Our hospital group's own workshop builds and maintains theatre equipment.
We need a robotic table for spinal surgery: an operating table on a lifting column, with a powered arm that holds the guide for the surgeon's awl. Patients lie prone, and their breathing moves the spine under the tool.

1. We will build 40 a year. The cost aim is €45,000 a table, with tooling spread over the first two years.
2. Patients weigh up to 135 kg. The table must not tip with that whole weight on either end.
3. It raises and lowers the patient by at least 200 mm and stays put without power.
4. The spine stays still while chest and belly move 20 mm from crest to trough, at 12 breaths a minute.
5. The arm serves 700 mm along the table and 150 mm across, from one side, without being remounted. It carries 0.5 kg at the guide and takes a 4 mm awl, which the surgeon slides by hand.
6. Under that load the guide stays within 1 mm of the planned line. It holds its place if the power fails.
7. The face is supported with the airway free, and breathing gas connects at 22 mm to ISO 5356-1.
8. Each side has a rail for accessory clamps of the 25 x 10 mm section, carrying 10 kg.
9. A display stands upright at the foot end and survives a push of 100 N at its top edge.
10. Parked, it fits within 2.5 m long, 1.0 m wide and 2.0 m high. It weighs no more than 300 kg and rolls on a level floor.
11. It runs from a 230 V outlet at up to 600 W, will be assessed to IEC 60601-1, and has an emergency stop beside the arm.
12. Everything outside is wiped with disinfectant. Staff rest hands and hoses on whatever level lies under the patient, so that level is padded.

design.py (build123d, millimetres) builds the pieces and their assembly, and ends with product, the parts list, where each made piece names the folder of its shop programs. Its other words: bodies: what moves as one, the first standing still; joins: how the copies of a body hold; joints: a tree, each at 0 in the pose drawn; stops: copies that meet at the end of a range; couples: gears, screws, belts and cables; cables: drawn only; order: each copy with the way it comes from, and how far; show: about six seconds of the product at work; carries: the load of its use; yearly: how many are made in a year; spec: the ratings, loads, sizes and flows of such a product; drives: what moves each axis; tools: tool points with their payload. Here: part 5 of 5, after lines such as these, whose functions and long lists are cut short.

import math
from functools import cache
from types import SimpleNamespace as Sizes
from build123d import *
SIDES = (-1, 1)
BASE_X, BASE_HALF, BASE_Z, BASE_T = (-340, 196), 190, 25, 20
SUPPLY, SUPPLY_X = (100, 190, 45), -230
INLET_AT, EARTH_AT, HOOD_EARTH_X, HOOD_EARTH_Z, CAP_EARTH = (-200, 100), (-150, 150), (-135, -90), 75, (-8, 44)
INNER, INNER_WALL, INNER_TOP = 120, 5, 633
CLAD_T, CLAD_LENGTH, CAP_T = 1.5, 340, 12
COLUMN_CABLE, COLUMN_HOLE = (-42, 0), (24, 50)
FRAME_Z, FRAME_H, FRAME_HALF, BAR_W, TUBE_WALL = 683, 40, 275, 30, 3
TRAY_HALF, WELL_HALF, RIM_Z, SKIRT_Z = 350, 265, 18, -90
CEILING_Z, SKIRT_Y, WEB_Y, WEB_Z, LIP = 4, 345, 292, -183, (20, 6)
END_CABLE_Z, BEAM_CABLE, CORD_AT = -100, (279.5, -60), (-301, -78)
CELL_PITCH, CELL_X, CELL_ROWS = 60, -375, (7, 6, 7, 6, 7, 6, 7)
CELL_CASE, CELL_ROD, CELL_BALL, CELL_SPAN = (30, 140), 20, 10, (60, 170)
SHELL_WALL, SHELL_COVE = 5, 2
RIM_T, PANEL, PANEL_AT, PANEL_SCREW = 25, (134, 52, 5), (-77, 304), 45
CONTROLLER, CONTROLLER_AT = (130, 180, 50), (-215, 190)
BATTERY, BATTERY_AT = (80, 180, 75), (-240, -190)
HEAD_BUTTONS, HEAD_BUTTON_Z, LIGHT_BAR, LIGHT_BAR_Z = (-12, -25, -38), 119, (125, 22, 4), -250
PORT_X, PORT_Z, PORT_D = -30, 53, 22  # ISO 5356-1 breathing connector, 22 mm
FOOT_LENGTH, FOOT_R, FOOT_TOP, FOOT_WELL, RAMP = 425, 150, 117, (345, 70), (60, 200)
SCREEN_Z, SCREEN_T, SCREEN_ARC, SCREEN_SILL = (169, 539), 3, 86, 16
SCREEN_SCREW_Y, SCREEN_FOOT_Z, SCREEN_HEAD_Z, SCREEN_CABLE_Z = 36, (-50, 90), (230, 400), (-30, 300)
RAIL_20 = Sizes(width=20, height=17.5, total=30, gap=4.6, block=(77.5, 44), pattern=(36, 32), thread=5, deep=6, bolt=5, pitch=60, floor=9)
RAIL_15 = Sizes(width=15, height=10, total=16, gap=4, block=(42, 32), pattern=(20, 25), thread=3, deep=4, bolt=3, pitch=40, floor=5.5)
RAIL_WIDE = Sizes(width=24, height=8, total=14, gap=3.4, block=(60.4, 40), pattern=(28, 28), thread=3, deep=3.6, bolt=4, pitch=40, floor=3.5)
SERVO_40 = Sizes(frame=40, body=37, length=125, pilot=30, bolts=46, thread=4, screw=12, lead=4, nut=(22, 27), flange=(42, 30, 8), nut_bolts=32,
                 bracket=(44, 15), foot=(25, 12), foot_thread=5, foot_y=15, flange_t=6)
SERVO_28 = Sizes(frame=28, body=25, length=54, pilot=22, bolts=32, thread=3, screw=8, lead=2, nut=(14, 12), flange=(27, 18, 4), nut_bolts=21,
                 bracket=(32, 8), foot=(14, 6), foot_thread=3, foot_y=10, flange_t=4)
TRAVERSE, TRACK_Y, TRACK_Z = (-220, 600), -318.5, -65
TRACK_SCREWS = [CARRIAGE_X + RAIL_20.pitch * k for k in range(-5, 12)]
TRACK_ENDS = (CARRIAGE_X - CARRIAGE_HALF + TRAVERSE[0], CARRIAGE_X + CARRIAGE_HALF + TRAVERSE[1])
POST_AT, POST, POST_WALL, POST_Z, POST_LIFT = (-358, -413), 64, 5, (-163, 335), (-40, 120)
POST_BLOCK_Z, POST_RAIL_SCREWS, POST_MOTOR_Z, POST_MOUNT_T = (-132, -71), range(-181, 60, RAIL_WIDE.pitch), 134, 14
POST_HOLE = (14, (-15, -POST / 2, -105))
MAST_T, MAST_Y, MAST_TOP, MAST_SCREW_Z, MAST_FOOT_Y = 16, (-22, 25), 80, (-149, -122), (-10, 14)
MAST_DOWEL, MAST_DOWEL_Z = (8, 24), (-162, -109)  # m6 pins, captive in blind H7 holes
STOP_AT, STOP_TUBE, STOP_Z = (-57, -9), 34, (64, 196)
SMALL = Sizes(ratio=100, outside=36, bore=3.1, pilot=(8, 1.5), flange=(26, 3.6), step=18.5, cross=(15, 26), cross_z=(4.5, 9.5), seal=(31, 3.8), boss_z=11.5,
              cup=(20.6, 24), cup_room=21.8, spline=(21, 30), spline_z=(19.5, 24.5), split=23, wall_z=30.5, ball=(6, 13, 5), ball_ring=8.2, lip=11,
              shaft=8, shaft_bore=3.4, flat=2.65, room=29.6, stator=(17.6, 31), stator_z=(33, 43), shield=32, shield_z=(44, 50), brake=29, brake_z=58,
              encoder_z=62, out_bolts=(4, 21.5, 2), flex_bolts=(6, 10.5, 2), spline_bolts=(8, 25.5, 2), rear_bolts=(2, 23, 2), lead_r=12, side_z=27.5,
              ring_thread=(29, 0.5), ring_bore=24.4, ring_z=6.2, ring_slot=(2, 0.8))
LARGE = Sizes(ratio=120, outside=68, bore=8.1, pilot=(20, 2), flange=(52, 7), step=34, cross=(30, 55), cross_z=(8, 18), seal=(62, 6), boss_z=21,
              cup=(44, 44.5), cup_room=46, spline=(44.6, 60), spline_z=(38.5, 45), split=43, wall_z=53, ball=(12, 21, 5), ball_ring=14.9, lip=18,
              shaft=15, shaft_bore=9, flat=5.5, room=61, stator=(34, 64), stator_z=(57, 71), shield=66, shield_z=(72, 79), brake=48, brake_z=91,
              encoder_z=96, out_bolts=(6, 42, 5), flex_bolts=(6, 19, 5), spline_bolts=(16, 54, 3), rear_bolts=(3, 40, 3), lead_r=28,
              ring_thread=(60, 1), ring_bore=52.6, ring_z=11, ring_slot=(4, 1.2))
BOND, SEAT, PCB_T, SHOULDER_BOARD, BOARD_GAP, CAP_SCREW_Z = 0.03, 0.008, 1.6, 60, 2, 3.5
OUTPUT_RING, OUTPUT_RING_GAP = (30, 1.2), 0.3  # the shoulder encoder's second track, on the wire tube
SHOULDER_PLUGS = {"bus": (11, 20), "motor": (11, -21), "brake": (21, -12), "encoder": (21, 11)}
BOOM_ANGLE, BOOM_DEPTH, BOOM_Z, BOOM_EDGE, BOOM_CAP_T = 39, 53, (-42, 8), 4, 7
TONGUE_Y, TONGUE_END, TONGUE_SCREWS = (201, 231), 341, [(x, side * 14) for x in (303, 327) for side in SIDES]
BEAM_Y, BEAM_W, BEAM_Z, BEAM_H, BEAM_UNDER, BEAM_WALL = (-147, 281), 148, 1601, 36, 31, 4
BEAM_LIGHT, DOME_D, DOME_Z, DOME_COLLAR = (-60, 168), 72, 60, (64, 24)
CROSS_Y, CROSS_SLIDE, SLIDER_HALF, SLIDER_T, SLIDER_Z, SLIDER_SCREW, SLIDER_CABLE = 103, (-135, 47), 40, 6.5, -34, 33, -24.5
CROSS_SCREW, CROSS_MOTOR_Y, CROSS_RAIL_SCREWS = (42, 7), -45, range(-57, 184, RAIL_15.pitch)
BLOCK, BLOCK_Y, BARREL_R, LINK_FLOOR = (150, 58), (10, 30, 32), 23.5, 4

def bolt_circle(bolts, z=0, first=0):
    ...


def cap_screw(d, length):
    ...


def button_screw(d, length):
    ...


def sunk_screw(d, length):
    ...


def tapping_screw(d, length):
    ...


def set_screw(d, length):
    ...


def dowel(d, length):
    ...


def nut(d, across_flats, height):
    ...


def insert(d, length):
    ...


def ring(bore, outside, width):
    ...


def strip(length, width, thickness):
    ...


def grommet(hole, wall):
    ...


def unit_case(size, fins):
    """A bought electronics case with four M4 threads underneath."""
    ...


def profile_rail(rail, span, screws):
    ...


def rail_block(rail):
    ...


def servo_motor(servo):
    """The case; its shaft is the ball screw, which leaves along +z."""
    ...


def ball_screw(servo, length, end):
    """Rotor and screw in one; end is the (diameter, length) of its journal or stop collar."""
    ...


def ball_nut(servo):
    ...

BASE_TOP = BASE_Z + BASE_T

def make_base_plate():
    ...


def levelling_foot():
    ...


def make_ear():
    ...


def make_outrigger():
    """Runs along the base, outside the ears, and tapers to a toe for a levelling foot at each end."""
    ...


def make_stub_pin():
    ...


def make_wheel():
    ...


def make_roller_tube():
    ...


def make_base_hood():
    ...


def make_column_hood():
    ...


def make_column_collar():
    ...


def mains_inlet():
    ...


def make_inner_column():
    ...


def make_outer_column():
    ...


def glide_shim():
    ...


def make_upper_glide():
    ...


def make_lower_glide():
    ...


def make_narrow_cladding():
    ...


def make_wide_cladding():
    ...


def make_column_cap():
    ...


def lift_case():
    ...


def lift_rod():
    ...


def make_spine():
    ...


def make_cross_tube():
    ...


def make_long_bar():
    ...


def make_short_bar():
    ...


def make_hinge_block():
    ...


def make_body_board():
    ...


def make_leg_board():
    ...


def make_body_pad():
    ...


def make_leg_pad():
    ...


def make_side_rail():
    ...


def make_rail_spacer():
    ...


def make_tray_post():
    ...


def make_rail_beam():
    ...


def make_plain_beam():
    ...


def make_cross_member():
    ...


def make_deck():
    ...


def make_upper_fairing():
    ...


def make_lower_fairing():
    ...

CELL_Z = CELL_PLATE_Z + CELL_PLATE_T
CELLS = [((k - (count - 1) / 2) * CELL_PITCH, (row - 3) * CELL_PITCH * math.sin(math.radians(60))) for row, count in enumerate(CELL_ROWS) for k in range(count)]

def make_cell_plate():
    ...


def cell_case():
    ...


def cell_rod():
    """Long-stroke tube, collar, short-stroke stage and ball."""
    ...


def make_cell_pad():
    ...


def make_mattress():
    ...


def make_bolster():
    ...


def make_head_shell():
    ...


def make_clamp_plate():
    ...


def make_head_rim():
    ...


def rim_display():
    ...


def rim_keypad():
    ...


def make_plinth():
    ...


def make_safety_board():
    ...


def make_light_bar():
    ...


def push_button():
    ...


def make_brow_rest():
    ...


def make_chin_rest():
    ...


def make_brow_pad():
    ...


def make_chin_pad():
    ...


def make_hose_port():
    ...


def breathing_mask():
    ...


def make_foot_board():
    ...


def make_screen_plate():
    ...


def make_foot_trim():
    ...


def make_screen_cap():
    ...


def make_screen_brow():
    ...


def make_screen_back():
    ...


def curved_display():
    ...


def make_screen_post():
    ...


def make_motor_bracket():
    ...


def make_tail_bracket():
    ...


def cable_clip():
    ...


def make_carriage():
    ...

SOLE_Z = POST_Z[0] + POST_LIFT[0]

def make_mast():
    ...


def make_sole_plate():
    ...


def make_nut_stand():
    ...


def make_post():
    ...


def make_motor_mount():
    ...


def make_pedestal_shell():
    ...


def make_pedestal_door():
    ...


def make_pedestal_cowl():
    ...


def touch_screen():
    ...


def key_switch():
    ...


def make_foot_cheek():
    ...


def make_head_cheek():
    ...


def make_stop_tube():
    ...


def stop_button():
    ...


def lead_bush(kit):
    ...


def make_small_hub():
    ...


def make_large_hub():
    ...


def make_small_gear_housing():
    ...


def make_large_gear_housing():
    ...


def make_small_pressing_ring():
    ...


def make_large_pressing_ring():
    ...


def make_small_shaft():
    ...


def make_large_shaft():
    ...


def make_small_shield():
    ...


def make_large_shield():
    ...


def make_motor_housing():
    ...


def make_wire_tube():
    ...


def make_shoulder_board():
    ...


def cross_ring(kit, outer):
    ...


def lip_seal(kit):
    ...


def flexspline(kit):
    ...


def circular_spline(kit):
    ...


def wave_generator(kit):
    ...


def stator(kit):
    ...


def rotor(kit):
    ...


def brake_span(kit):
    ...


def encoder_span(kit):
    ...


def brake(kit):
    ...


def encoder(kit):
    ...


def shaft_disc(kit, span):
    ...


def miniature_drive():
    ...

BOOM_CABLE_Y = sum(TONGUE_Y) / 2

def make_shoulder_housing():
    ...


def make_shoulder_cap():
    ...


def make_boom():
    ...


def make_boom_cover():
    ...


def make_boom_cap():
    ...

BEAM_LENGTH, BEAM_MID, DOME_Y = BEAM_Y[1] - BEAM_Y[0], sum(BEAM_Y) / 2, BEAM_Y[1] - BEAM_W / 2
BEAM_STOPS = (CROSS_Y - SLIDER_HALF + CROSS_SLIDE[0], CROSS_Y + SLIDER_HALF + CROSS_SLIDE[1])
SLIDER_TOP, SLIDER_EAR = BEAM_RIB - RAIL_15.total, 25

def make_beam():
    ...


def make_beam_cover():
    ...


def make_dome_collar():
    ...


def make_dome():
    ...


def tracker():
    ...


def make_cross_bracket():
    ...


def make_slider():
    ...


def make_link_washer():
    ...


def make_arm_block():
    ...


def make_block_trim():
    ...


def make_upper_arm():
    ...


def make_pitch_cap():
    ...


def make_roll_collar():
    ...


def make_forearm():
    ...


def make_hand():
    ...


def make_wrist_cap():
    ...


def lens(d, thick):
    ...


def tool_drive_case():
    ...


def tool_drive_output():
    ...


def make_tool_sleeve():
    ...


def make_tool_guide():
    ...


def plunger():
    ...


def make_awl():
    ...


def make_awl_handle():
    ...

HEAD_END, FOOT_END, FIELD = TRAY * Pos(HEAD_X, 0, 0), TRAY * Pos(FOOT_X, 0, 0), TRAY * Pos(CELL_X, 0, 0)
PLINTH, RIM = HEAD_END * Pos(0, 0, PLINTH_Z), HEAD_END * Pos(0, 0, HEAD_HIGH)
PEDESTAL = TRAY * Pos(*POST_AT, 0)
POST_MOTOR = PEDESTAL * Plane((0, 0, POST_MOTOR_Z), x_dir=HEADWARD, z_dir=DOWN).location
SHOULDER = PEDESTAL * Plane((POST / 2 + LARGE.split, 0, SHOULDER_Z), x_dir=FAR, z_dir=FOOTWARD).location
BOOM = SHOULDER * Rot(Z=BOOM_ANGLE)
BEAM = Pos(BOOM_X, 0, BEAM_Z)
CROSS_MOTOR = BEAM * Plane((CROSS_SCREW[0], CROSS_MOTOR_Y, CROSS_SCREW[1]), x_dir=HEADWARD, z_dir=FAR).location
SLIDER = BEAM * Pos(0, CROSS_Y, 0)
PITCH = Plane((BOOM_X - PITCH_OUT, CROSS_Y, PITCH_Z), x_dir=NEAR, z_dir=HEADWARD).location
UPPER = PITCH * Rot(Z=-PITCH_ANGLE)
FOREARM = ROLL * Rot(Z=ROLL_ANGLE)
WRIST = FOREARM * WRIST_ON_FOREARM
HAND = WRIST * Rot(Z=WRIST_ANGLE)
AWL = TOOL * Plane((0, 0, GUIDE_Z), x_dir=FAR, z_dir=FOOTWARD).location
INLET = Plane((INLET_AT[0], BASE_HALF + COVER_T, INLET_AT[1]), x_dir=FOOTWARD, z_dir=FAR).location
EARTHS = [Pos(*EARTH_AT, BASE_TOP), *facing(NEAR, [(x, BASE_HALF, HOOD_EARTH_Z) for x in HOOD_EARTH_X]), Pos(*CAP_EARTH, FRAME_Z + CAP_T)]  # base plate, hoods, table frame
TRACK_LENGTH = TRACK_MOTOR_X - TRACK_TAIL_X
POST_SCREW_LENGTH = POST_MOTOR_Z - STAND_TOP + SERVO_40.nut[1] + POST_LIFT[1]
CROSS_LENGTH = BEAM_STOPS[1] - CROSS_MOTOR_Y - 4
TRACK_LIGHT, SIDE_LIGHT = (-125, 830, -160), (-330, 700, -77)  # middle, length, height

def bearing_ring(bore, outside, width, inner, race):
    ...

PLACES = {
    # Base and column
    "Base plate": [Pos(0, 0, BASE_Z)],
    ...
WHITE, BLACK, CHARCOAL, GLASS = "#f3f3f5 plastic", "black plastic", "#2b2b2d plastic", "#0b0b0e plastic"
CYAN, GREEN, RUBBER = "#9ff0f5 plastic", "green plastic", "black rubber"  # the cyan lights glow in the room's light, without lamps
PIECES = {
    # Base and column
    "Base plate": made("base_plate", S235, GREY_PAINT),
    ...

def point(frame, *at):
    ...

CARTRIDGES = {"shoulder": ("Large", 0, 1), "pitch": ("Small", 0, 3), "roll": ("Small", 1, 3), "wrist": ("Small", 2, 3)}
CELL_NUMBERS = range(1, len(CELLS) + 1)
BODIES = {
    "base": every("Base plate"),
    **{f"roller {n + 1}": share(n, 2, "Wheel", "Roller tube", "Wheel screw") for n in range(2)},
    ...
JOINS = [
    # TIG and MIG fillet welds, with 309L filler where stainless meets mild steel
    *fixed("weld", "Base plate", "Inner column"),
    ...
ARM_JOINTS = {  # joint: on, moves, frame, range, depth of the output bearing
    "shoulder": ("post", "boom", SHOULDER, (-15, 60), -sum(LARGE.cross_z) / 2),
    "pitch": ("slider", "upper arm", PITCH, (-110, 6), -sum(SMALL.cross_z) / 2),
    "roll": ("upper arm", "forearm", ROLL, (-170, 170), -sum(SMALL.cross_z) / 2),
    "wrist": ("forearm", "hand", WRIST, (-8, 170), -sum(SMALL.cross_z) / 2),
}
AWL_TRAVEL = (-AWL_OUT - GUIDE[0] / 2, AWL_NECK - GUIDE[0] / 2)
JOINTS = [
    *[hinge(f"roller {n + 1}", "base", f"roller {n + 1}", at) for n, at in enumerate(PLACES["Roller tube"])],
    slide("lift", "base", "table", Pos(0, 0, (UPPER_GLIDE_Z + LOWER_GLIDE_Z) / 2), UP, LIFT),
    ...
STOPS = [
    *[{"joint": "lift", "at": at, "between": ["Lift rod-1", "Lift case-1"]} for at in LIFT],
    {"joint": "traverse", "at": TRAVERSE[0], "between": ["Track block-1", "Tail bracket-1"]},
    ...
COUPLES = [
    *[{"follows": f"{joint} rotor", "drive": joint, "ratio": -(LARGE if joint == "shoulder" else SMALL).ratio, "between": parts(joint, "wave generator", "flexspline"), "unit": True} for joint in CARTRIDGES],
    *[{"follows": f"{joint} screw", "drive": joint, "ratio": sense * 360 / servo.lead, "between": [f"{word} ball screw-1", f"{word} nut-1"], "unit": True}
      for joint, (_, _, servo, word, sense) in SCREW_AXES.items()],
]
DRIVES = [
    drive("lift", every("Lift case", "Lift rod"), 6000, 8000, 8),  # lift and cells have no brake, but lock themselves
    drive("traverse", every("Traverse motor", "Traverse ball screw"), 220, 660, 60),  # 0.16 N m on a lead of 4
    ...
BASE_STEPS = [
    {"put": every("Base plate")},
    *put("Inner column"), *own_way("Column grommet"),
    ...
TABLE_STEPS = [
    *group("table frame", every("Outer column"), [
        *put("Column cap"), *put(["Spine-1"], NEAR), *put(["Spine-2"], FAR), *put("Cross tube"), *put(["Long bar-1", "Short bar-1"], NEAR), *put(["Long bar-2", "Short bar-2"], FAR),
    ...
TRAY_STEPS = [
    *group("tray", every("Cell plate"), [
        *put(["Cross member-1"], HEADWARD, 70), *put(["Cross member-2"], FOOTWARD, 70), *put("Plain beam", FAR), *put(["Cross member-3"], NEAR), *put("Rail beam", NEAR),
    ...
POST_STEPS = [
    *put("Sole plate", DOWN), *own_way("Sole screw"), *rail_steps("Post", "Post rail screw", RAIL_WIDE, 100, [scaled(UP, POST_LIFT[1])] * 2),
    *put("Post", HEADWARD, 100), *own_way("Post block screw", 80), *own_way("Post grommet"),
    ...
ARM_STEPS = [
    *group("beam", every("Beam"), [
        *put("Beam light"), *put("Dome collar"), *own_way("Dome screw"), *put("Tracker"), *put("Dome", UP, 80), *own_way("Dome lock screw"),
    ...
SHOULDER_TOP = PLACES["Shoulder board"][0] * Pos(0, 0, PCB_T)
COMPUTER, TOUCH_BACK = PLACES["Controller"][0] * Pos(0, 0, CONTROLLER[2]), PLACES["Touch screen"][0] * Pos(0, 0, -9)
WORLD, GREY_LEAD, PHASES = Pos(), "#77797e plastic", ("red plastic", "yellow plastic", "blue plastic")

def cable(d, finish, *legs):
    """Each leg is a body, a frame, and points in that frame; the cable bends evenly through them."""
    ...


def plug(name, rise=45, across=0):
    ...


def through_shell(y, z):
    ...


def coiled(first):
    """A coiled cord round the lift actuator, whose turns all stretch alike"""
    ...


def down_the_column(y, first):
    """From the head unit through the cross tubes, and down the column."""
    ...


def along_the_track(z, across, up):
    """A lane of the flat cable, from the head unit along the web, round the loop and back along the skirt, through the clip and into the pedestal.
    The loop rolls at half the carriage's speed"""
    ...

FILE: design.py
def arm_lane(d, finish, pin, lane, x):
    """A lane of the arm's bus, from its pin on the safety board to the post's motor; x sets it beside the others."""
    return cable(d, finish, plug("arm", across=pin), ("table", HEAD_END, (x - 75, -280, -120)), *along_the_track(*lane),
                 ("carriage", PEDESTAL * Pos(x, x), (-50, -5, -62), (-56, -48, -88), (-60, -62, -150), (-38, -68, -185)),
                 ("post", PEDESTAL * Pos(x, 0), (-15, -58, -135), Vector(POST_HOLE[1]) + (0, -8, -1), Vector(POST_HOLE[1]) + (-1, 7, 2), (-20, -21, -84), (-20, -21, -60), (-20, -21, 40), (-20, -21, 60),
                  *[(0, -23.5, POST_MOTOR_Z + z) for z in (-28, 15, 55)], (0, -SERVO_40.body / 2, POST_MOTOR_Z + 70)))


def up_to_the_shoulder(x):
    return [("post", POST_MOTOR, (8, x, -SERVO_40.length), (10, x, -SERVO_40.length - 12)), ("post", SHOULDER, (x, -85, -LARGE.brake_z), (x, -42, -LARGE.brake_z), (x, -29, -LARGE.encoder_z + 1))]


def cell_link(a, b):
    way, z = (Vector(b) - Vector(a)).normalized() * CELL_CASE[0] / 2, Vector(0, 0, CELL_Z + 25)
    return cable(4, GREY_LEAD, ("table", FIELD, Vector(a) + way + z, Vector(b) - way + z))


def cartridge_leads(joint):
    """Motor, brake and encoder to the drive behind them."""
    body, _, frame = ARM_JOINTS[joint][:3]
    if joint == "shoulder":
        kit, r = LARGE, LARGE.brake / 2
        ends = {name: (body, SHOULDER_TOP, (*SHOULDER_PLUGS[name], 8), (*SHOULDER_PLUGS[name], 0)) for name in SHOULDER_PLUGS}
        return [*[cable(1.5, colour, (body, frame, *[(x, kit.lead_r + y, -z) for z in (kit.stator_z[1], kit.shield_z[1], kit.encoder_z + 7)]),
                        (body, SHOULDER_TOP * Pos(2 * k - 2, 0), *ends["motor"][2:])) for k, ((x, y, _), colour) in enumerate(zip(bolt_circle((3, 1.9)), PHASES))],
                *[cable(1.5, GREY_LEAD, (body, frame, (0.9 * r, side * 0.44 * r, -z), (28, side * 14.5, -z - 3), (28, side * 14.5, -kit.encoder_z - 7)), ends[name])
                  for name, side, z in (("brake", 1, kit.brake_z - 6), ("encoder", -1, kit.brake_z + 2))]]
    kit, r = SMALL, SMALL.brake / 2
    return [*[cable(1, colour, (body, frame, *[(x, kit.lead_r + y, -z) for z in (kit.stator_z[1], kit.encoder_z + 1)])) for (x, y, _), colour in zip(bolt_circle((3, 1.3)), PHASES)],
            *[cable(1, GREY_LEAD, (body, frame, (side * 0.7 * r, -0.72 * r, -z), (side * 11, -11.2, -z - 1.5), (side * 10.4, -10.7, -kit.encoder_z - 0.5)))
              for side, z in ((1, kit.brake_z - 4), (-1, kit.brake_z + 0.5))]]


def drive_socket(joint, x):
    body, _, frame = ARM_JOINTS[joint][:3]
    return (body, frame, (x, -5, -SMALL.encoder_z - 6.4), (x, -9.5, -SMALL.encoder_z - PCB_T - 3))


def through_shaft(joint, rise):
    """From a small drive's socket out through the hollow shaft; the cable twists in it."""
    body, moves, frame = ARM_JOINTS[joint][:3]
    return [(body, frame, *drive_socket(joint, -3)[:1:-1], *[(0, 0, -z) for z in (SMALL.encoder_z + 2, SMALL.encoder_z - 2, SMALL.wall_z)]), (moves, frame, (0, 0, -4), (0, 0, 0), (0, 0, rise))]


CELL_CHAIN = [at for row in range(len(CELL_ROWS)) for at in CELLS[sum(CELL_ROWS[:row]) : sum(CELL_ROWS[: row + 1])][:: 1 - 2 * (row % 2)]]
SUPPLY_FACE, GROOVE_Z = (SUPPLY_X + SUPPLY[0] / 2, SUPPLY[1] / 2), BOOM_Z[1] - 3

CABLES = [
    # Mains and earth
    *[cable(3, colour, ("base", INLET, (x, 0, -32), (x, 0, -47)), ("base", WORLD, (SUPPLY_X + x, SUPPLY_FACE[1] + 18, 70), (SUPPLY_X + x, SUPPLY_FACE[1], 70)))
      for x, colour in ((-14, "brown plastic"), (-2, "blue plastic"))],
    cable(3, GREEN, ("base", INLET, (12, 0, -32), (14, -5, -44)), ("base", Pos(*EARTH_AT, BASE_TOP), (-22, -3, 8), (-4.5, 0, 1.6))),
    cable(3, GREEN, ("base", Pos(*EARTH_AT, BASE_TOP), (0, -4.5, 1.6), (-4, -20, 6)), ("base", WORLD, (SUPPLY_X + 35, SUPPLY_FACE[1] + 18, 62), (SUPPLY_X + 35, SUPPLY_FACE[1], 65))),
    *[cable(3, GREEN, ("base", EARTHS[0], *start), ("base", WORLD, (x, BASE_HALF - 14, HOOD_EARTH_Z - 15), (x, BASE_HALF - 1.6, HOOD_EARTH_Z - 4.8)))
      for x, start in zip(HOOD_EARTH_X, (((0, 4.5, 1.6), (4, 14, 5)), ((4.5, 0, 1.6), (22, 6, 8))))],
    cable(3, GREEN, ("table", EARTHS[3], (-3, -3.5, 1.6), (-16, -20, 9)), ("table", WORLD, (-32, 4, FRAME_Z + CAP_T), (-34, 0, FRAME_Z - 4)), *coiled(180),
          ("base", WORLD, (-36, 30, 196), (-48, -2, 135), (-57, -6.5, 98), (-85, -6.5, 96), (-120, 40, 75)), ("base", EARTHS[0], (14, -22, 8), (3.2, -3.2, 1.6))),
    # Head unit and column
    cable(8, RUBBER, plug("supply", 60), *down_the_column(5, 135), ("base", WORLD, (-20, 42, 180), (-45, 8, 125), (-58, 2, 97), (-85, 0, 92), (SUPPLY_FACE[0] + 25, 0, 70), (SUPPLY_FACE[0], 0, 70))),
    cable(5, GREY_LEAD, plug("lift", 30), *down_the_column(-5, 225), ("base", WORLD, (-46, 12, 190), (-45, 10, 165), (-34.2, 7.6, 155))),
    cable(6, "red plastic", plug("battery"), ("table", PLACES["Battery"][0], (15, 70, BATTERY[2] + 25), (15, 60, BATTERY[2]))),
    cable(5, GREY_LEAD, plug("controller", 60), ("table", COMPUTER, (40, -84, 25), (40, -84, 0))),
    *[cable(4, GREY_LEAD, ("table", COMPUTER, (x, y, 0), (x, y, 30)), ("table", HEAD_END, (-110, side * 270, -170), (PANEL_AT[0], side * PANEL_AT[1], -40)),
            ("table", RIM, (PANEL_AT[0], side * PANEL_AT[1], -25), (PANEL_AT[0], side * PANEL_AT[1], RIM_T - PANEL[2]))) for side, x, y in ((-1, 10, -84), (1, 10, 84))],
    *[cable(1.2, GREY_LEAD, ("table", COMPUTER * Pos(side - 10 - 8 * k, -84), (0, 0, 0), (0, 0, 40)),
            ("table", HEAD_END * Pos(side, 0), (-90, -290 - 4 * k, -130), (x - 30, -305, 20), (x, -312, HEAD_BUTTON_Z - 15), (x, 24 - TRAY_HALF, HEAD_BUTTON_Z), (x, 14 - TRAY_HALF, HEAD_BUTTON_Z)))
      for k, x in enumerate(HEAD_BUTTONS) for side in SIDES],
    cable(14.8, "clear", ("table", PLACES["Hose port"][0], (0, 0, -12), (0, 0, -26), (0, 0, -45)), ("table", HEAD_END, (PORT_X - 15, -70, -95), (PORT_X - 25, -250, -80), (PORT_X - 10, -322, -10), (PORT_X, -326, 32)),
          ("table", PLACES["Hose port"][1], (0, 0, -38), (0, 0, -26), (0, 0, -12))),
    # Display
    cable(5, RUBBER, ("table", COMPUTER, (40, 84, 0), (40, 84, 40)), ("table", HEAD_END, (-70, BEAM_CABLE[0], -100)), through_shell(*BEAM_CABLE),
          ("table", FOOT_END, (-10, *BEAM_CABLE), (25, *BEAM_CABLE), (170, 190, -60), (FOOT_LENGTH - 70, 15, -36), (FOOT_LENGTH - 12, 0, SCREEN_CABLE_Z[0]), (FOOT_LENGTH + 8, 0, SCREEN_CABLE_Z[0]),
           (FOOT_LENGTH + 20, 0, SCREEN_CABLE_Z[0] + 18), (FOOT_LENGTH + 20, 0, SCREEN_CABLE_Z[1] - 18), (FOOT_LENGTH + 8, 0, SCREEN_CABLE_Z[1]), (FOOT_LENGTH - SCREEN_T - 0.2, 0, SCREEN_CABLE_Z[1]))),
    # Support cells
    cable(5, GREY_LEAD, plug("cells"), ("table", HEAD_END, (-70, 0, END_CABLE_Z - 50)), through_shell(0, END_CABLE_Z), ("table", HEAD_END, (70, -20, END_CABLE_Z - 5)),
          ("table", FIELD, *[(CELLS[0][0] - CELL_CASE[0] / 2 - lead, CELLS[0][1], CELL_Z + 25) for lead in (30, 0)])),
    *[cell_link(a, b) for a, b in zip(CELL_CHAIN, CELL_CHAIN[1:])],
    # Traverse, pedestal and post
    cable(5, GREY_LEAD, plug("traverse"), ("table", HEAD_END, (-70, -230, -130)), through_shell(-BEAM_CABLE[0], BEAM_CABLE[1]),
          ("table", FOOT_END, (-200, -BEAM_CABLE[0], -100), (-80, -BEAM_CABLE[0], SKIRT_Z - 12), (-58, -BEAM_CABLE[0], SKIRT_Z - 12), (-41, 3 - WEB_Y, SKIRT_Z - 12), (-40, -WEB_Y - 12, SKIRT_Z - 12), (-40, TRACK_Y, SKIRT_Z - 3),
           (-40, TRACK_Y, TRACK_Z - SERVO_40.body / 2))),
    arm_lane(2, "red plastic", -7.6, (-85.6, -2.1, -1.4), -2.3),  # 24 V, 1 mm2
    arm_lane(2.5, RUBBER, 5, (-83.3, 0, -2.2), 0),  # CAN pair
    arm_lane(2, BLACK, -2.5, (-81, 2.2, -1.9), 2.3),  # 0 V, 1 mm2
    cable(2.5, GREY_LEAD, ("table", COMPUTER, (25, -84, 0), (25, -84, 35)), ("table", HEAD_END, (-95, -280, -125)), *along_the_track(-78, 1.9, 0.3),
          ("carriage", PEDESTAL, (-48, -20, -25)), ("carriage", TOUCH_BACK, (-15, -40, -20), (-15, -35, 0))),
    *[cable(1.4, "red plastic", plug("stop", across=2.5 * side), ("table", HEAD_END, (2 * side - 85, -280, -110)), *along_the_track(*lane),
            ("carriage", PEDESTAL * Pos(2 * side, 0), (-60, 10, 0), (*STOP_AT, STOP_Z[0] - 15), (*STOP_AT, STOP_Z[1] - 40))) for side, lane in zip(SIDES, ((-75, -1.8, 0.6), (-73.5, -0.5, 2.4)))],
    *[cable(1.2, GREY_LEAD, ("carriage", PLACES["Key switch"][0], (side, 0, -16), (side, 0, -26)), ("carriage", TOUCH_BACK, (side - 22, -58, -12), (side - 20, -46, 0))) for side in SIDES],
    cable(4, RUBBER, *up_to_the_shoulder(2.1), ("post", SHOULDER_TOP, (4, 27, 7), (*SHOULDER_PLUGS["bus"], 8), (*SHOULDER_PLUGS["bus"], 0))),
    # Boom and beam
    cable(4, RUBBER, *up_to_the_shoulder(-2.1), ("post", SHOULDER_TOP, (-3, 25, 7), (-1, 10, 8.5), (0, 0, 0), (0, 0, -15)),
          ("boom", BOOM, (0, 0, -15), (1, 0, 0), (12, 0, GROOVE_Z), (45, 0, GROOVE_Z), (110, 0, -12), (280, 0, -5)),
          ("boom", SHOULDER, (TONGUE_END - 85, BOOM_CABLE_Y, GROOVE_Z), (TONGUE_END - 52, BOOM_CABLE_Y, GROOVE_Z)), ("boom", CROSS_MOTOR, (8, -7, -SERVO_28.length - 13), (0, 0, -SERVO_28.length))),
    cable(4, GREY_LEAD, ("boom", CROSS_MOTOR, (0, -SERVO_28.body / 2, -35), (-6, -20, -28)), ("boom", BEAM, (54, -50, -15), (54, -30, -15), (54, DOME_Y - 50, -15), (44, DOME_Y - 15, -15), (16, DOME_Y, -14), (0, DOME_Y, -3), (0, DOME_Y, 5), (0, DOME_Y, BEAM_H + 2))),
    cable(2.5, RUBBER, ("boom", CROSS_MOTOR, (0, -SERVO_28.body / 2, -18), (0, -20, -10)), ("boom", BEAM, (44, 20, -20), (42, 120, -20)),
          ("slider", SLIDER, (32, 45, -18), (22, 20, -14), (25, SLIDER_CABLE + 8, -4), (21, SLIDER_CABLE, SLIDER_TOP + 2), (6, SLIDER_CABLE, SLIDER_TOP + 3), *[(0, SLIDER_CABLE, z) for z in (SLIDER_TOP - 2, SLIDER_TOP - 6, SLIDER_Z + 6, SLIDER_Z + 2)]),
          ("slider", PITCH, (22.5, 29.8, -33.2), (7.5, 11.8, -64), (4, 4, -68.4)), drive_socket("pitch", 3)),
    # Small arm
    cable(2.5, RUBBER, *through_shaft("pitch", 2), ("upper arm", UPPER, (6, 0, LINK_FLOOR + 3), (17, 0, LINK_FLOOR + 3), (22, 0, 2), (28, 0, -8), (27.6, 3, -15)), drive_socket("roll", 3)),
    cable(2.5, RUBBER, *through_shaft("roll", 8), ("forearm", FOREARM, (4, 7, 30), (5, 13, 50)), ("forearm", WRIST, (-23, 0, -54), (-16.6, 0, -60), (-16, 0, -65.5), (-10, -2, -68.4)), drive_socket("wrist", 3)),
    cable(2.5, RUBBER, *through_shaft("wrist", 2), ("hand", HAND, (6, 0, LINK_FLOOR + 4), (15, 0, LINK_FLOOR + 3), (21, 0, 0.6), (28.8, 0, -16.3))),
    *[lead for joint in CARTRIDGES for lead in cartridge_leads(joint)],
]

BREATH = {f"cell {n}": round(12 * math.cos((x + 180) * math.pi / 360)) for n, (x, _) in zip(CELL_NUMBERS, CELLS)}  # chest and belly move in turn

SHOW = [
    {"move": {"lift": 80, "post": 90, "shoulder": 20, "traverse": 200, "pitch": -30, "wrist": 50}, "seconds": 1.5},
    {"move": {"shoulder": 0, "traverse": -60, "cross": -100, "roll": 40, "tool roll": 30, "pitch": -10, "wrist": 15, **BREATH}, "seconds": 1.5},
    {"move": {"post": 0, "traverse": 0, "cross": -40, "roll": 0, "tool roll": 0, "pitch": 0, "wrist": 0, **{cell: -at for cell, at in BREATH.items()}}, "seconds": 1.5},
    {"move": {"awl": AWL_TRAVEL[1] - 1, **dict.fromkeys(BREATH, 0)}, "seconds": 0.8},
    {"move": {"awl": 0, "cross": 0, "lift": 0}, "seconds": 1},
]

if __name__ == "__main__":
    assembly = Compound(children=[
        *[at * make_base_plate() for at in PLACES["Base plate"]],  # Base plate
        *[at * levelling_foot() for at in PLACES["Levelling foot"]],  # Levelling foot
        *[at * nut(12, 18, 6) for at in PLACES["Foot nut"]],  # Foot nut
        *[at * make_ear() for at in PLACES["Ear"]],  # Ear
        *[at * make_stub_pin() for at in PLACES["Stub pin"]],  # Stub pin
        *[at * make_wheel() for at in PLACES["Wheel"]],  # Wheel
        *[at * make_roller_tube() for at in PLACES["Roller tube"]],  # Roller tube
        *[at * button_screw(4, 12) for at in PLACES["Wheel screw"]],  # Wheel screw
        *[at * make_outrigger() for at in PLACES["Outrigger"]],  # Outrigger
        *[at * cap_screw(8, 45) for at in PLACES["Ear screw"]],  # Ear screw
        *[at * make_inner_column() for at in PLACES["Inner column"]],  # Inner column
        *[at * grommet(COLUMN_HOLE[0], INNER_WALL) for at in PLACES["Column grommet"]],  # Column grommet
        *[at * unit_case(SUPPLY, 8) for at in PLACES["Power supply"]],  # Power supply
        *[at * cap_screw(4, 25) for at in PLACES["Supply screw"]],  # Supply screw
        *[at * cap_screw(5, 10) for at in PLACES["Earth screw"]],  # Earth screw
        *[at * button_screw(5, 10) for at in PLACES["Earth stud"]],  # Earth stud
        *[at * nut(5, 8, 4.7) for at in PLACES["Earth nut"]],  # Earth nut
        *[at * ring(5.3, 10, 0.6) for at in PLACES["Earth washer"]],  # Earth washer
        *[at * ring(5.3, 10, 1) for at in PLACES["Earth lug"]],  # Earth lug
        *[at * lift_case() for at in PLACES["Lift case"]],  # Lift case
        *[at * lift_rod() for at in PLACES["Lift rod"]],  # Lift rod
        *[at * cap_screw(6, 30) for at in PLACES["Lift screw"]],  # Lift screw
        *[at * make_base_hood() for at in PLACES["Base hood"]],  # Base hood
        *[at * make_column_hood() for at in PLACES["Column hood"]],  # Column hood
        *[at * button_screw(4, 10) for at in PLACES["Hood screw"]],  # Hood screw
        *[at * mains_inlet() for at in PLACES["Mains inlet"]],  # Mains inlet
        *[at * button_screw(3, 6) for at in PLACES["Inlet screw"]],  # Inlet screw
        *[at * make_column_collar() for at in PLACES["Column collar"]],  # Column collar
        *[at * button_screw(5, 10) for at in PLACES["Collar screw"]],  # Collar screw
        *[at * glide_shim() for at in PLACES["Upper shim"]],  # Upper shim
        *[at * make_upper_glide() for at in PLACES["Upper glide"]],  # Upper glide
        *[at * sunk_screw(5, 10) for at in PLACES["Upper glide screw"]],  # Upper glide screw
        *[at * make_outer_column() for at in PLACES["Outer column"]],  # Outer column
        *[at * glide_shim() for at in PLACES["Lower shim"]],  # Lower shim
        *[at * make_lower_glide() for at in PLACES["Lower glide"]],  # Lower glide
        *[at * insert(4, 4) for at in PLACES["Glide insert"]],  # Glide insert
        *[at * sunk_screw(4, 8) for at in PLACES["Lower glide screw"]],  # Lower glide screw
        *[at * make_narrow_cladding() for at in PLACES["Narrow cladding"]],  # Narrow cladding
        *[at * make_wide_cladding() for at in PLACES["Wide cladding"]],  # Wide cladding
        *[at * make_column_cap() for at in PLACES["Column cap"]],  # Column cap
        *[at * cap_screw(12, 30) for at in PLACES["Rod screw"]],  # Rod screw
        *[at * make_spine() for at in PLACES["Spine"]],  # Spine
        *[at * make_cross_tube() for at in PLACES["Cross tube"]],  # Cross tube
        *[at * grommet(COLUMN_HOLE[0], TUBE_WALL) for at in PLACES["Tube grommet"]],  # Tube grommet
        *[at * make_long_bar() for at in PLACES["Long bar"]],  # Long bar
        *[at * make_short_bar() for at in PLACES["Short bar"]],  # Short bar
        *[at * make_hinge_block() for at in PLACES["Hinge block"]],  # Hinge block
        *[at * make_body_board() for at in PLACES["Body board"]],  # Body board
        *[at * make_leg_board() for at in PLACES["Leg board"]],  # Leg board
        *[at * make_tray_post() for at in PLACES["Tray post"]],  # Tray post
        *[at * cap_screw(10, 25) for at in PLACES["Post bolt"]],  # Post bolt
        *[at * make_body_pad() for at in PLACES["Body pad"]],  # Body pad
        *[at * make_leg_pad() for at in PLACES["Leg pad"]],  # Leg pad
        *[at * make_rail_spacer() for at in PLACES["Rail spacer"]],  # Rail spacer
        *[at * make_side_rail() for at in PLACES["Side rail"]],  # Side rail

        *[at * sunk_screw(6, 20) for at in PLACES["Side rail screw"]],  # Side rail screw
        *[at * make_rail_beam() for at in PLACES["Rail beam"]],  # Rail beam
        *[at * make_plain_beam() for at in PLACES["Plain beam"]],  # Plain beam
        *[at * make_cross_member() for at in PLACES["Cross member"]],  # Cross member
        *[at * cap_screw(6, 10) for at in PLACES["Member screw"]],  # Member screw
        *[at * make_cell_plate() for at in PLACES["Cell plate"]],  # Cell plate
        *[at * cap_screw(10, 30) for at in PLACES["Tray bolt"]],  # Tray bolt
        *[at * cap_screw(10, 20) for at in PLACES["Foot bolt"]],  # Foot bolt
        *[at * cell_case() for at in PLACES["Cell case"]],  # Cell case
        *[at * cell_rod() for at in PLACES["Cell rod"]],  # Cell rod
        *[at * make_cell_pad() for at in PLACES["Cell pad"]],  # Cell pad
        *[at * make_deck() for at in PLACES["Deck"]],  # Deck
        *[at * sunk_screw(4, 10) for at in PLACES["Deck screw"]],  # Deck screw
        *[at * make_mattress() for at in PLACES["Mattress"]],  # Mattress
        *[at * make_bolster() for at in PLACES["Bolster"]],  # Bolster
        *[at * make_upper_fairing() for at in PLACES["Upper fairing"]],  # Upper fairing
        *[at * make_lower_fairing() for at in PLACES["Lower fairing"]],  # Lower fairing
        *[at * strip(TRACK_LIGHT[1], 5, 1.5) for at in PLACES["Track light"]],  # Track light
        *[at * strip(SIDE_LIGHT[1], 4, 1) for at in PLACES["Side light"]],  # Side light
        *[at * make_head_shell() for at in PLACES["Head shell"]],  # Head shell
        *[at * insert(4, 5) for at in PLACES["Shell insert"]],  # Shell insert
        *[at * grommet(24, SHELL_WALL) for at in PLACES["Shell grommet"]],  # Shell grommet
        *[at * grommet(12, SHELL_WALL) for at in PLACES["Head grommet"]],  # Head grommet
        *[at * make_clamp_plate() for at in PLACES["Clamp plate"]],  # Clamp plate
        *[at * cap_screw(6, 16) for at in PLACES["Head bolt"]],  # Head bolt
        *[at * make_head_rim() for at in PLACES["Head rim"]],  # Head rim
        *[at * button_screw(4, 20) for at in PLACES["Rim screw"]],  # Rim screw
        *[at * rim_display() for at in PLACES["Rim display"]],  # Rim display
        *[at * rim_keypad() for at in PLACES["Rim keypad"]],  # Rim keypad
        *[at * push_button() for at in PLACES["Head button"]],  # Head button
        *[at * nut(6, 10, 3) for at in PLACES["Button nut"]],  # Button nut
        *[at * make_light_bar() for at in PLACES["Light bar"]],  # Light bar
        *[at * make_plinth() for at in PLACES["Plinth"]],  # Plinth
        *[at * button_screw(4, 30) for at in PLACES["Plinth screw"]],  # Plinth screw
        *[at * unit_case(CONTROLLER, 10) for at in PLACES["Controller"]],  # Controller
        *[at * unit_case(BATTERY, 1) for at in PLACES["Battery"]],  # Battery
        *[at * button_screw(4, 14) for at in PLACES["Case screw"]],  # Case screw
        *[at * make_safety_board() for at in PLACES["Safety board"]],  # Safety board
        *[at * tapping_screw(2.9, 9.5) for at in PLACES["Board screw"]],  # Board screw
        *[at * make_brow_rest() for at in PLACES["Brow rest"]],  # Brow rest
        *[at * make_brow_pad() for at in PLACES["Brow pad"]],  # Brow pad
        *[at * tapping_screw(4.2, 16) for at in PLACES["Brow screw"]],  # Brow screw
        *[at * make_chin_rest() for at in PLACES["Chin rest"]],  # Chin rest
        *[at * make_chin_pad() for at in PLACES["Chin pad"]],  # Chin pad
        *[at * tapping_screw(4.2, 16) for at in PLACES["Chin screw"]],  # Chin screw
        *[at * make_hose_port() for at in PLACES["Hose port"]],  # Hose port
        *[at * breathing_mask() for at in PLACES["Breathing mask"]],  # Breathing mask
        *[at * make_foot_board() for at in PLACES["Foot board"]],  # Foot board
        *[at * grommet(12, SHELL_WALL) for at in PLACES["Foot grommet"]],  # Foot grommet
        *[at * cap_screw(6, 16) for at in PLACES["Foot screw"]],  # Foot screw
        *[at * make_foot_trim() for at in PLACES["Foot trim"]],  # Foot trim
        *[at * make_screen_post() for at in PLACES["Screen post"]],  # Screen post
        *[at * make_screen_plate() for at in PLACES["Screen plate"]],  # Screen plate
        *[at * button_screw(6, 25) for at in PLACES["Screen post screw"]],  # Screen post screw
        *[at * make_screen_back() for at in PLACES["Screen back"]],  # Screen back
        *[at * sunk_screw(3, 10) for at in PLACES["Screen screw"]],  # Screen screw
        *[at * curved_display() for at in PLACES["Curved display"]],  # Curved display
        *[at * make_screen_brow() for at in PLACES["Screen brow"]],  # Screen brow
        *[at * make_screen_cap() for at in PLACES["Screen cap"]],  # Screen cap
        *[at * profile_rail(RAIL_20, (TRACK_ENDS[0] + 0.5, TRACK_ENDS[1] - 0.5), TRACK_SCREWS) for at in PLACES["Track rail"]],  # Track rail
        *[at * rail_block(RAIL_20) for at in PLACES["Track block"]],  # Track block
        *[at * cap_screw(5, 16) for at in PLACES["Track screw"]],  # Track screw
        *[at * make_carriage() for at in PLACES["Carriage"]],  # Carriage
        *[at * cap_screw(5, 20) for at in PLACES["Carriage screw"]],  # Carriage screw
        *[at * cable_clip() for at in PLACES["Cable clip"]],  # Cable clip
        *[at * make_motor_bracket() for at in PLACES["Motor bracket"]],  # Motor bracket
        *[at * make_tail_bracket() for at in PLACES["Tail bracket"]],  # Tail bracket
        *[at * cap_screw(5, 20) for at in PLACES["Bracket screw"]],  # Bracket screw
        *[at * bearing_ring(8, 22, 7, False, 12.5) for at in PLACES["Tail bearing outer"]],  # Tail bearing outer
        *[at * bearing_ring(8, 22, 7, True, 12.5) for at in PLACES["Tail bearing inner"]],  # Tail bearing inner
        *[at * servo_motor(SERVO_40) for at in PLACES["Traverse motor"]],  # Traverse motor
        *[at * ball_screw(SERVO_40, TRACK_LENGTH, (8 - 0.02, 7)) for at in PLACES["Traverse ball screw"]],  # Traverse ball screw
        *[at * ball_nut(SERVO_40) for at in PLACES["Traverse nut"]],  # Traverse nut
        *[at * cap_screw(4, 16) for at in PLACES["Servo screw"]],  # Servo screw
        *[at * cap_screw(4, 16) for at in PLACES["Nut screw"]],  # Nut screw
        *[at * make_mast() for at in PLACES["Mast"]],  # Mast
        *[at * cap_screw(6, 30) for at in PLACES["Mast screw"]],  # Mast screw
        *[at * dowel(*MAST_DOWEL) for at in PLACES["Mast dowel"]],  # Mast dowel
        *[at * make_sole_plate() for at in PLACES["Sole plate"]],  # Sole plate
        *[at * cap_screw(6, 20) for at in PLACES["Sole screw"]],  # Sole screw
        *[at * profile_rail(RAIL_WIDE, (SOLE_Z + 1, MAST_TOP), POST_RAIL_SCREWS) for at in PLACES["Post rail"]],  # Post rail
        *[at * rail_block(RAIL_WIDE) for at in PLACES["Post block"]],  # Post block
        *[at * cap_screw(4, 10) for at in PLACES["Post rail screw"]],  # Post rail screw
        *[at * make_post() for at in PLACES["Post"]],  # Post
        *[at * grommet(POST_HOLE[0], POST_WALL) for at in PLACES["Post grommet"]],  # Post grommet
        *[at * cap_screw(3, 8) for at in PLACES["Post block screw"]],  # Post block screw
        *[at * make_motor_mount() for at in PLACES["Motor mount"]],  # Motor mount
        *[at * sunk_screw(4, 12) for at in PLACES["Mount screw"]],  # Mount screw
        *[at * servo_motor(SERVO_40) for at in PLACES["Post motor"]],  # Post motor
        *[at * ball_screw(SERVO_40, POST_SCREW_LENGTH, (18, 6)) for at in PLACES["Post ball screw"]],  # Post ball screw
        *[at * ball_nut(SERVO_40) for at in PLACES["Post nut"]],  # Post nut
        *[at * make_nut_stand() for at in PLACES["Nut stand"]],  # Nut stand
        *[at * cap_screw(4, 20) for at in PLACES["Stand screw"]],  # Stand screw
        *[at * make_pedestal_shell() for at in PLACES["Pedestal shell"]],  # Pedestal shell
        *[at * cap_screw(4, 12) for at in PLACES["Shell screw"]],  # Shell screw
        *[at * make_pedestal_door() for at in PLACES["Pedestal door"]],  # Pedestal door
        *[at * key_switch() for at in PLACES["Key switch"]],  # Key switch
        *[at * nut(6, 10, 3) for at in PLACES["Switch nut"]],  # Switch nut
        *[at * make_foot_cheek() for at in PLACES["Foot cheek"]],  # Foot cheek
        *[at * make_head_cheek() for at in PLACES["Head cheek"]],  # Head cheek
        *[at * make_pedestal_cowl() for at in PLACES["Pedestal cowl"]],  # Pedestal cowl
        *[at * cap_screw(4, 12) for at in PLACES["Stay screw"]],  # Stay screw
        *[at * touch_screen() for at in PLACES["Touch screen"]],  # Touch screen
        *[at * make_stop_tube() for at in PLACES["Stop tube"]],  # Stop tube
        *[at * stop_button() for at in PLACES["Stop button"]],  # Stop button
        *[at * make_shoulder_housing() for at in PLACES["Shoulder housing"]],  # Shoulder housing
        *[at * sunk_screw(5, 12) for at in PLACES["Spigot screw"]],  # Spigot screw
        *[at * make_large_gear_housing() for at in PLACES["Large gear housing"]],  # Large gear housing
        *[at * cross_ring(LARGE, True) for at in PLACES["Large cross outer"]],  # Large cross outer
        *[at * cross_ring(LARGE, False) for at in PLACES["Large cross inner"]],  # Large cross inner
        *[at * make_large_pressing_ring() for at in PLACES["Large pressing ring"]],  # Large pressing ring
        *[at * lip_seal(LARGE) for at in PLACES["Large seal"]],  # Large seal
        *[at * make_large_hub() for at in PLACES["Large hub"]],  # Large hub
        *[at * flexspline(LARGE) for at in PLACES["Large flexspline"]],  # Large flexspline
        *[at * cap_screw(5, 12) for at in PLACES["Large flex screw"]],  # Large flex screw
        *[at * circular_spline(LARGE) for at in PLACES["Large circular spline"]],  # Large circular spline
        *[at * wave_generator(LARGE) for at in PLACES["Large wave generator"]],  # Large wave generator
        *[at * cap_screw(3, 20) for at in PLACES["Large spline screw"]],  # Large spline screw
        *[at * bearing_ring(*LARGE.ball, False, LARGE.ball_ring) for at in PLACES["Large bearing outer"]],  # Large bearing outer
        *[at * bearing_ring(*LARGE.ball, True, LARGE.ball_ring) for at in PLACES["Large bearing inner"]],  # Large bearing inner
        *[at * make_large_shaft() for at in PLACES["Large shaft"]],  # Large shaft
        *[at * rotor(LARGE) for at in PLACES["Large rotor"]],  # Large rotor
        *[at * stator(LARGE) for at in PLACES["Large stator"]],  # Large stator
        *[at * make_large_shield() for at in PLACES["Large shield"]],  # Large shield
        *[at * lead_bush(LARGE) for at in PLACES["Large lead bush"]],  # Large lead bush
        *[at * brake(LARGE) for at in PLACES["Large brake"]],  # Large brake
        *[at * shaft_disc(LARGE, brake_span(LARGE)) for at in PLACES["Large brake disc"]],  # Large brake disc
        *[at * encoder(LARGE) for at in PLACES["Large encoder"]],  # Large encoder
        *[at * shaft_disc(LARGE, encoder_span(LARGE)) for at in PLACES["Large encoder ring"]],  # Large encoder ring
        *[at * make_wire_tube() for at in PLACES["Wire tube"]],  # Wire tube
        *[at * ring(8.04, *OUTPUT_RING) for at in PLACES["Output ring"]],  # Output ring
        *[at * ring(3.2, 6, BOARD_GAP) for at in PLACES["Board spacer"]],  # Board spacer
        *[at * make_shoulder_board() for at in PLACES["Shoulder board"]],  # Shoulder board
        *[at * cap_screw(3, 25) for at in PLACES["Large rear screw"]],  # Large rear screw
        *[at * make_shoulder_cap() for at in PLACES["Shoulder cap"]],  # Shoulder cap
        *[at * set_screw(3, 10) for at in PLACES["Shoulder cap screw"]],  # Shoulder cap screw
        *[at * ring(54, 58, 1.5) for at in PLACES["Shoulder light"]],  # Shoulder light
        *[at * make_boom() for at in PLACES["Boom"]],  # Boom
        *[at * button_screw(5, 14) for at in PLACES["Boom screw"]],  # Boom screw
        *[at * make_boom_cover() for at in PLACES["Boom cover"]],  # Boom cover
        *[at * button_screw(3, 6) for at in PLACES["Boom cover screw"]],  # Boom cover screw
        *[at * make_boom_cap() for at in PLACES["Boom cap"]],  # Boom cap
        *[at * sunk_screw(3, 12) for at in PLACES["Boom cap screw"]],  # Boom cap screw
        *[at * make_beam() for at in PLACES["Beam"]],  # Beam
        *[at * button_screw(6, 40) for at in PLACES["Tongue screw"]],  # Tongue screw
        *[at * strip(BEAM_LIGHT[1] - BEAM_LIGHT[0], 4, 1.2) for at in PLACES["Beam light"]],  # Beam light
        *[at * make_dome_collar() for at in PLACES["Dome collar"]],  # Dome collar
        *[at * cap_screw(4, 20) for at in PLACES["Dome screw"]],  # Dome screw
        *[at * tracker() for at in PLACES["Tracker"]],  # Tracker
        *[at * make_dome() for at in PLACES["Dome"]],  # Dome
        *[at * set_screw(3, 12) for at in PLACES["Dome lock screw"]],  # Dome lock screw
        *[at * profile_rail(RAIL_15, (BEAM_STOPS[0] + 3, BEAM_STOPS[1] - 1), CROSS_RAIL_SCREWS) for at in PLACES["Cross rail"]],  # Cross rail
        *[at * rail_block(RAIL_15) for at in PLACES["Cross block"]],  # Cross block
        *[at * cap_screw(3, 10) for at in PLACES["Cross rail screw"]],  # Cross rail screw
        *[at * make_cross_bracket() for at in PLACES["Cross bracket"]],  # Cross bracket
        *[at * cap_screw(3, 10) for at in PLACES["Cross bracket screw"]],  # Cross bracket screw
        *[at * servo_motor(SERVO_28) for at in PLACES["Cross motor"]],  # Cross motor
        *[at * ball_screw(SERVO_28, CROSS_LENGTH, (6, 3)) for at in PLACES["Cross ball screw"]],  # Cross ball screw
        *[at * ball_nut(SERVO_28) for at in PLACES["Cross nut"]],  # Cross nut
        *[at * cap_screw(3, 10) for at in PLACES["Cross motor screw"]],  # Cross motor screw
        *[at * cap_screw(3, 10) for at in PLACES["Cross nut screw"]],  # Cross nut screw
        *[at * make_slider() for at in PLACES["Slider"]],  # Slider
        *[at * cap_screw(3, 10) for at in PLACES["Slider screw"]],  # Slider screw
        *[at * make_beam_cover() for at in PLACES["Beam cover"]],  # Beam cover
        *[at * cap_screw(3, 16) for at in PLACES["Beam cover screw"]],  # Beam cover screw
        *[at * make_arm_block() for at in PLACES["Arm block"]],  # Arm block
        *[at * make_block_trim() for at in PLACES["Block trim"]],  # Block trim
        *[at * button_screw(4, 30) for at in PLACES["Arm block screw"]],  # Arm block screw
        *[at * make_small_gear_housing() for at in PLACES["Small gear housing"]],  # Small gear housing
        *[at * cross_ring(SMALL, True) for at in PLACES["Small cross outer"]],  # Small cross outer
        *[at * cross_ring(SMALL, False) for at in PLACES["Small cross inner"]],  # Small cross inner
        *[at * make_small_pressing_ring() for at in PLACES["Small pressing ring"]],  # Small pressing ring
        *[at * lip_seal(SMALL) for at in PLACES["Small seal"]],  # Small seal
        *[at * make_small_hub() for at in PLACES["Small hub"]],  # Small hub
        *[at * flexspline(SMALL) for at in PLACES["Small flexspline"]],  # Small flexspline
        *[at * cap_screw(2, 6) for at in PLACES["Small flex screw"]],  # Small flex screw
        *[at * circular_spline(SMALL) for at in PLACES["Small circular spline"]],  # Small circular spline
        *[at * wave_generator(SMALL) for at in PLACES["Small wave generator"]],  # Small wave generator
        *[at * make_motor_housing() for at in PLACES["Motor housing"]],  # Motor housing
        *[at * cap_screw(2, 16) for at in PLACES["Small spline screw"]],  # Small spline screw
        *[at * bearing_ring(*SMALL.ball, False, SMALL.ball_ring) for at in PLACES["Small bearing outer"]],  # Small bearing outer
        *[at * bearing_ring(*SMALL.ball, True, SMALL.ball_ring) for at in PLACES["Small bearing inner"]],  # Small bearing inner
        *[at * make_small_shaft() for at in PLACES["Small shaft"]],  # Small shaft
        *[at * rotor(SMALL) for at in PLACES["Small rotor"]],  # Small rotor
        *[at * stator(SMALL) for at in PLACES["Small stator"]],  # Small stator
        *[at * make_small_shield() for at in PLACES["Small shield"]],  # Small shield
        *[at * lead_bush(SMALL) for at in PLACES["Small lead bush"]],  # Small lead bush
        *[at * brake(SMALL) for at in PLACES["Small brake"]],  # Small brake
        *[at * shaft_disc(SMALL, brake_span(SMALL)) for at in PLACES["Small brake disc"]],  # Small brake disc
        *[at * encoder(SMALL) for at in PLACES["Small encoder"]],  # Small encoder
        *[at * shaft_disc(SMALL, encoder_span(SMALL)) for at in PLACES["Small encoder ring"]],  # Small encoder ring
        *[at * miniature_drive() for at in PLACES["Miniature drive"]],  # Miniature drive
        *[at * cap_screw(2, 18) for at in PLACES["Small rear screw"]],  # Small rear screw
        *[at * ring(2.6, 3, SMALL.encoder_z + SMALL.pilot[1]) for at in PLACES["Wire sleeve"]],  # Wire sleeve
        *[at * sunk_screw(3, 8) for at in PLACES["Seat screw"]],  # Seat screw
        *[at * make_upper_arm() for at in PLACES["Upper arm"]],  # Upper arm
        *[at * make_link_washer() for at in PLACES["Link washer"]],  # Link washer
        *[at * cap_screw(2, 8) for at in PLACES["Link screw"]],  # Link screw
        *[at * make_pitch_cap() for at in PLACES["Pitch cap"]],  # Pitch cap
        *[at * ring(37, 41, 1.2) for at in PLACES["Pitch light"]],  # Pitch light
        *[at * make_roll_collar() for at in PLACES["Roll collar"]],  # Roll collar
        *[at * cap_screw(2, 10) for at in PLACES["Roll collar screw"]],  # Roll collar screw
        *[at * make_forearm() for at in PLACES["Forearm"]],  # Forearm
        *[at * button_screw(3, 8) for at in PLACES["Forearm screw"]],  # Forearm screw
        *[at * make_hand() for at in PLACES["Hand"]],  # Hand
        *[at * make_wrist_cap() for at in PLACES["Wrist cap"]],  # Wrist cap
        *[at * lens(12, 1.5) for at in PLACES["Wrist light"]],  # Wrist light
        *[at * tool_drive_case() for at in PLACES["Tool drive case"]],  # Tool drive case
        *[at * button_screw(2.5, 6) for at in PLACES["Tool drive screw"]],  # Tool drive screw
        *[at * tool_drive_output() for at in PLACES["Tool drive output"]],  # Tool drive output
        *[at * make_tool_sleeve() for at in PLACES["Tool sleeve"]],  # Tool sleeve
        *[at * set_screw(3, 8) for at in PLACES["Sleeve screw"]],  # Sleeve screw
        *[at * ring(10.1, 19, 3) for at in PLACES["Tool light"]],  # Tool light
        *[at * make_tool_guide() for at in PLACES["Tool guide"]],  # Tool guide
        *[at * set_screw(3, 4) for at in PLACES["Guide screw"]],  # Guide screw
        *[at * plunger() for at in PLACES["Guide plunger"]],  # Guide plunger
        *[at * make_awl() for at in PLACES["Awl"]],  # Awl
        *[at * make_awl_handle() for at in PLACES["Awl handle"]],  # Awl handle
    ])

product = {
    "name": "Spinal surgery robotic table",
    "yearly": 40,
    "pieces": PIECES,
    "bodies": BODIES,
    "joins": JOINS,
    "joints": JOINTS,
    "stops": STOPS,
    "couples": COUPLES,
    "drives": DRIVES,
    "tools": [{"on": "Tool guide-1", "at": point(AWL, 0, 0, 0), "payload_kg": 0.5}],
    # Rails: 230 V 3 A from the inlet, through its switch and fuses, to the power supply; earth to the base plate, both hoods and the table's frame.
    # 24 V 25 A from the power supply, backed by the battery, to the safety board: unswitched to the controller (4 A), which feeds the
    # display, the rim panels, the head buttons and the touch screen with its enable switch; through two relays in series, held by the
    # stop button's loop, to four 24 V + CAN buses, each with its own fuse:
    #   lift 4.2 A (7.5): the actuator's own drive;  cells 3.8 A (5): 46 drives and load cells in a chain;  traverse 2.1 A (3): the servo's own drive and brake;
    #   arm 6 A (7.5), on two cores of 1 mm2 as far as the post: post servo, shoulder board (motor, brake, encoder), cross servo, tracker,
    #   the miniature drives of pitch, roll and wrist (motor, brake, encoder each), and the tool drive. All brakes close without power.
    "cables": CABLES,
    "order": BASE_STEPS + TABLE_STEPS + TRAY_STEPS + POST_STEPS + ARM_STEPS,
    "show": SHOW,
    "carries": [{"on": ["Deck-1"], "newtons": 1350}],  # a patient of 135 kg, whose trunk lies on the cells and the mattress
    "spec": {"grams": 240000, "volts": 230, "watts": 600},
}
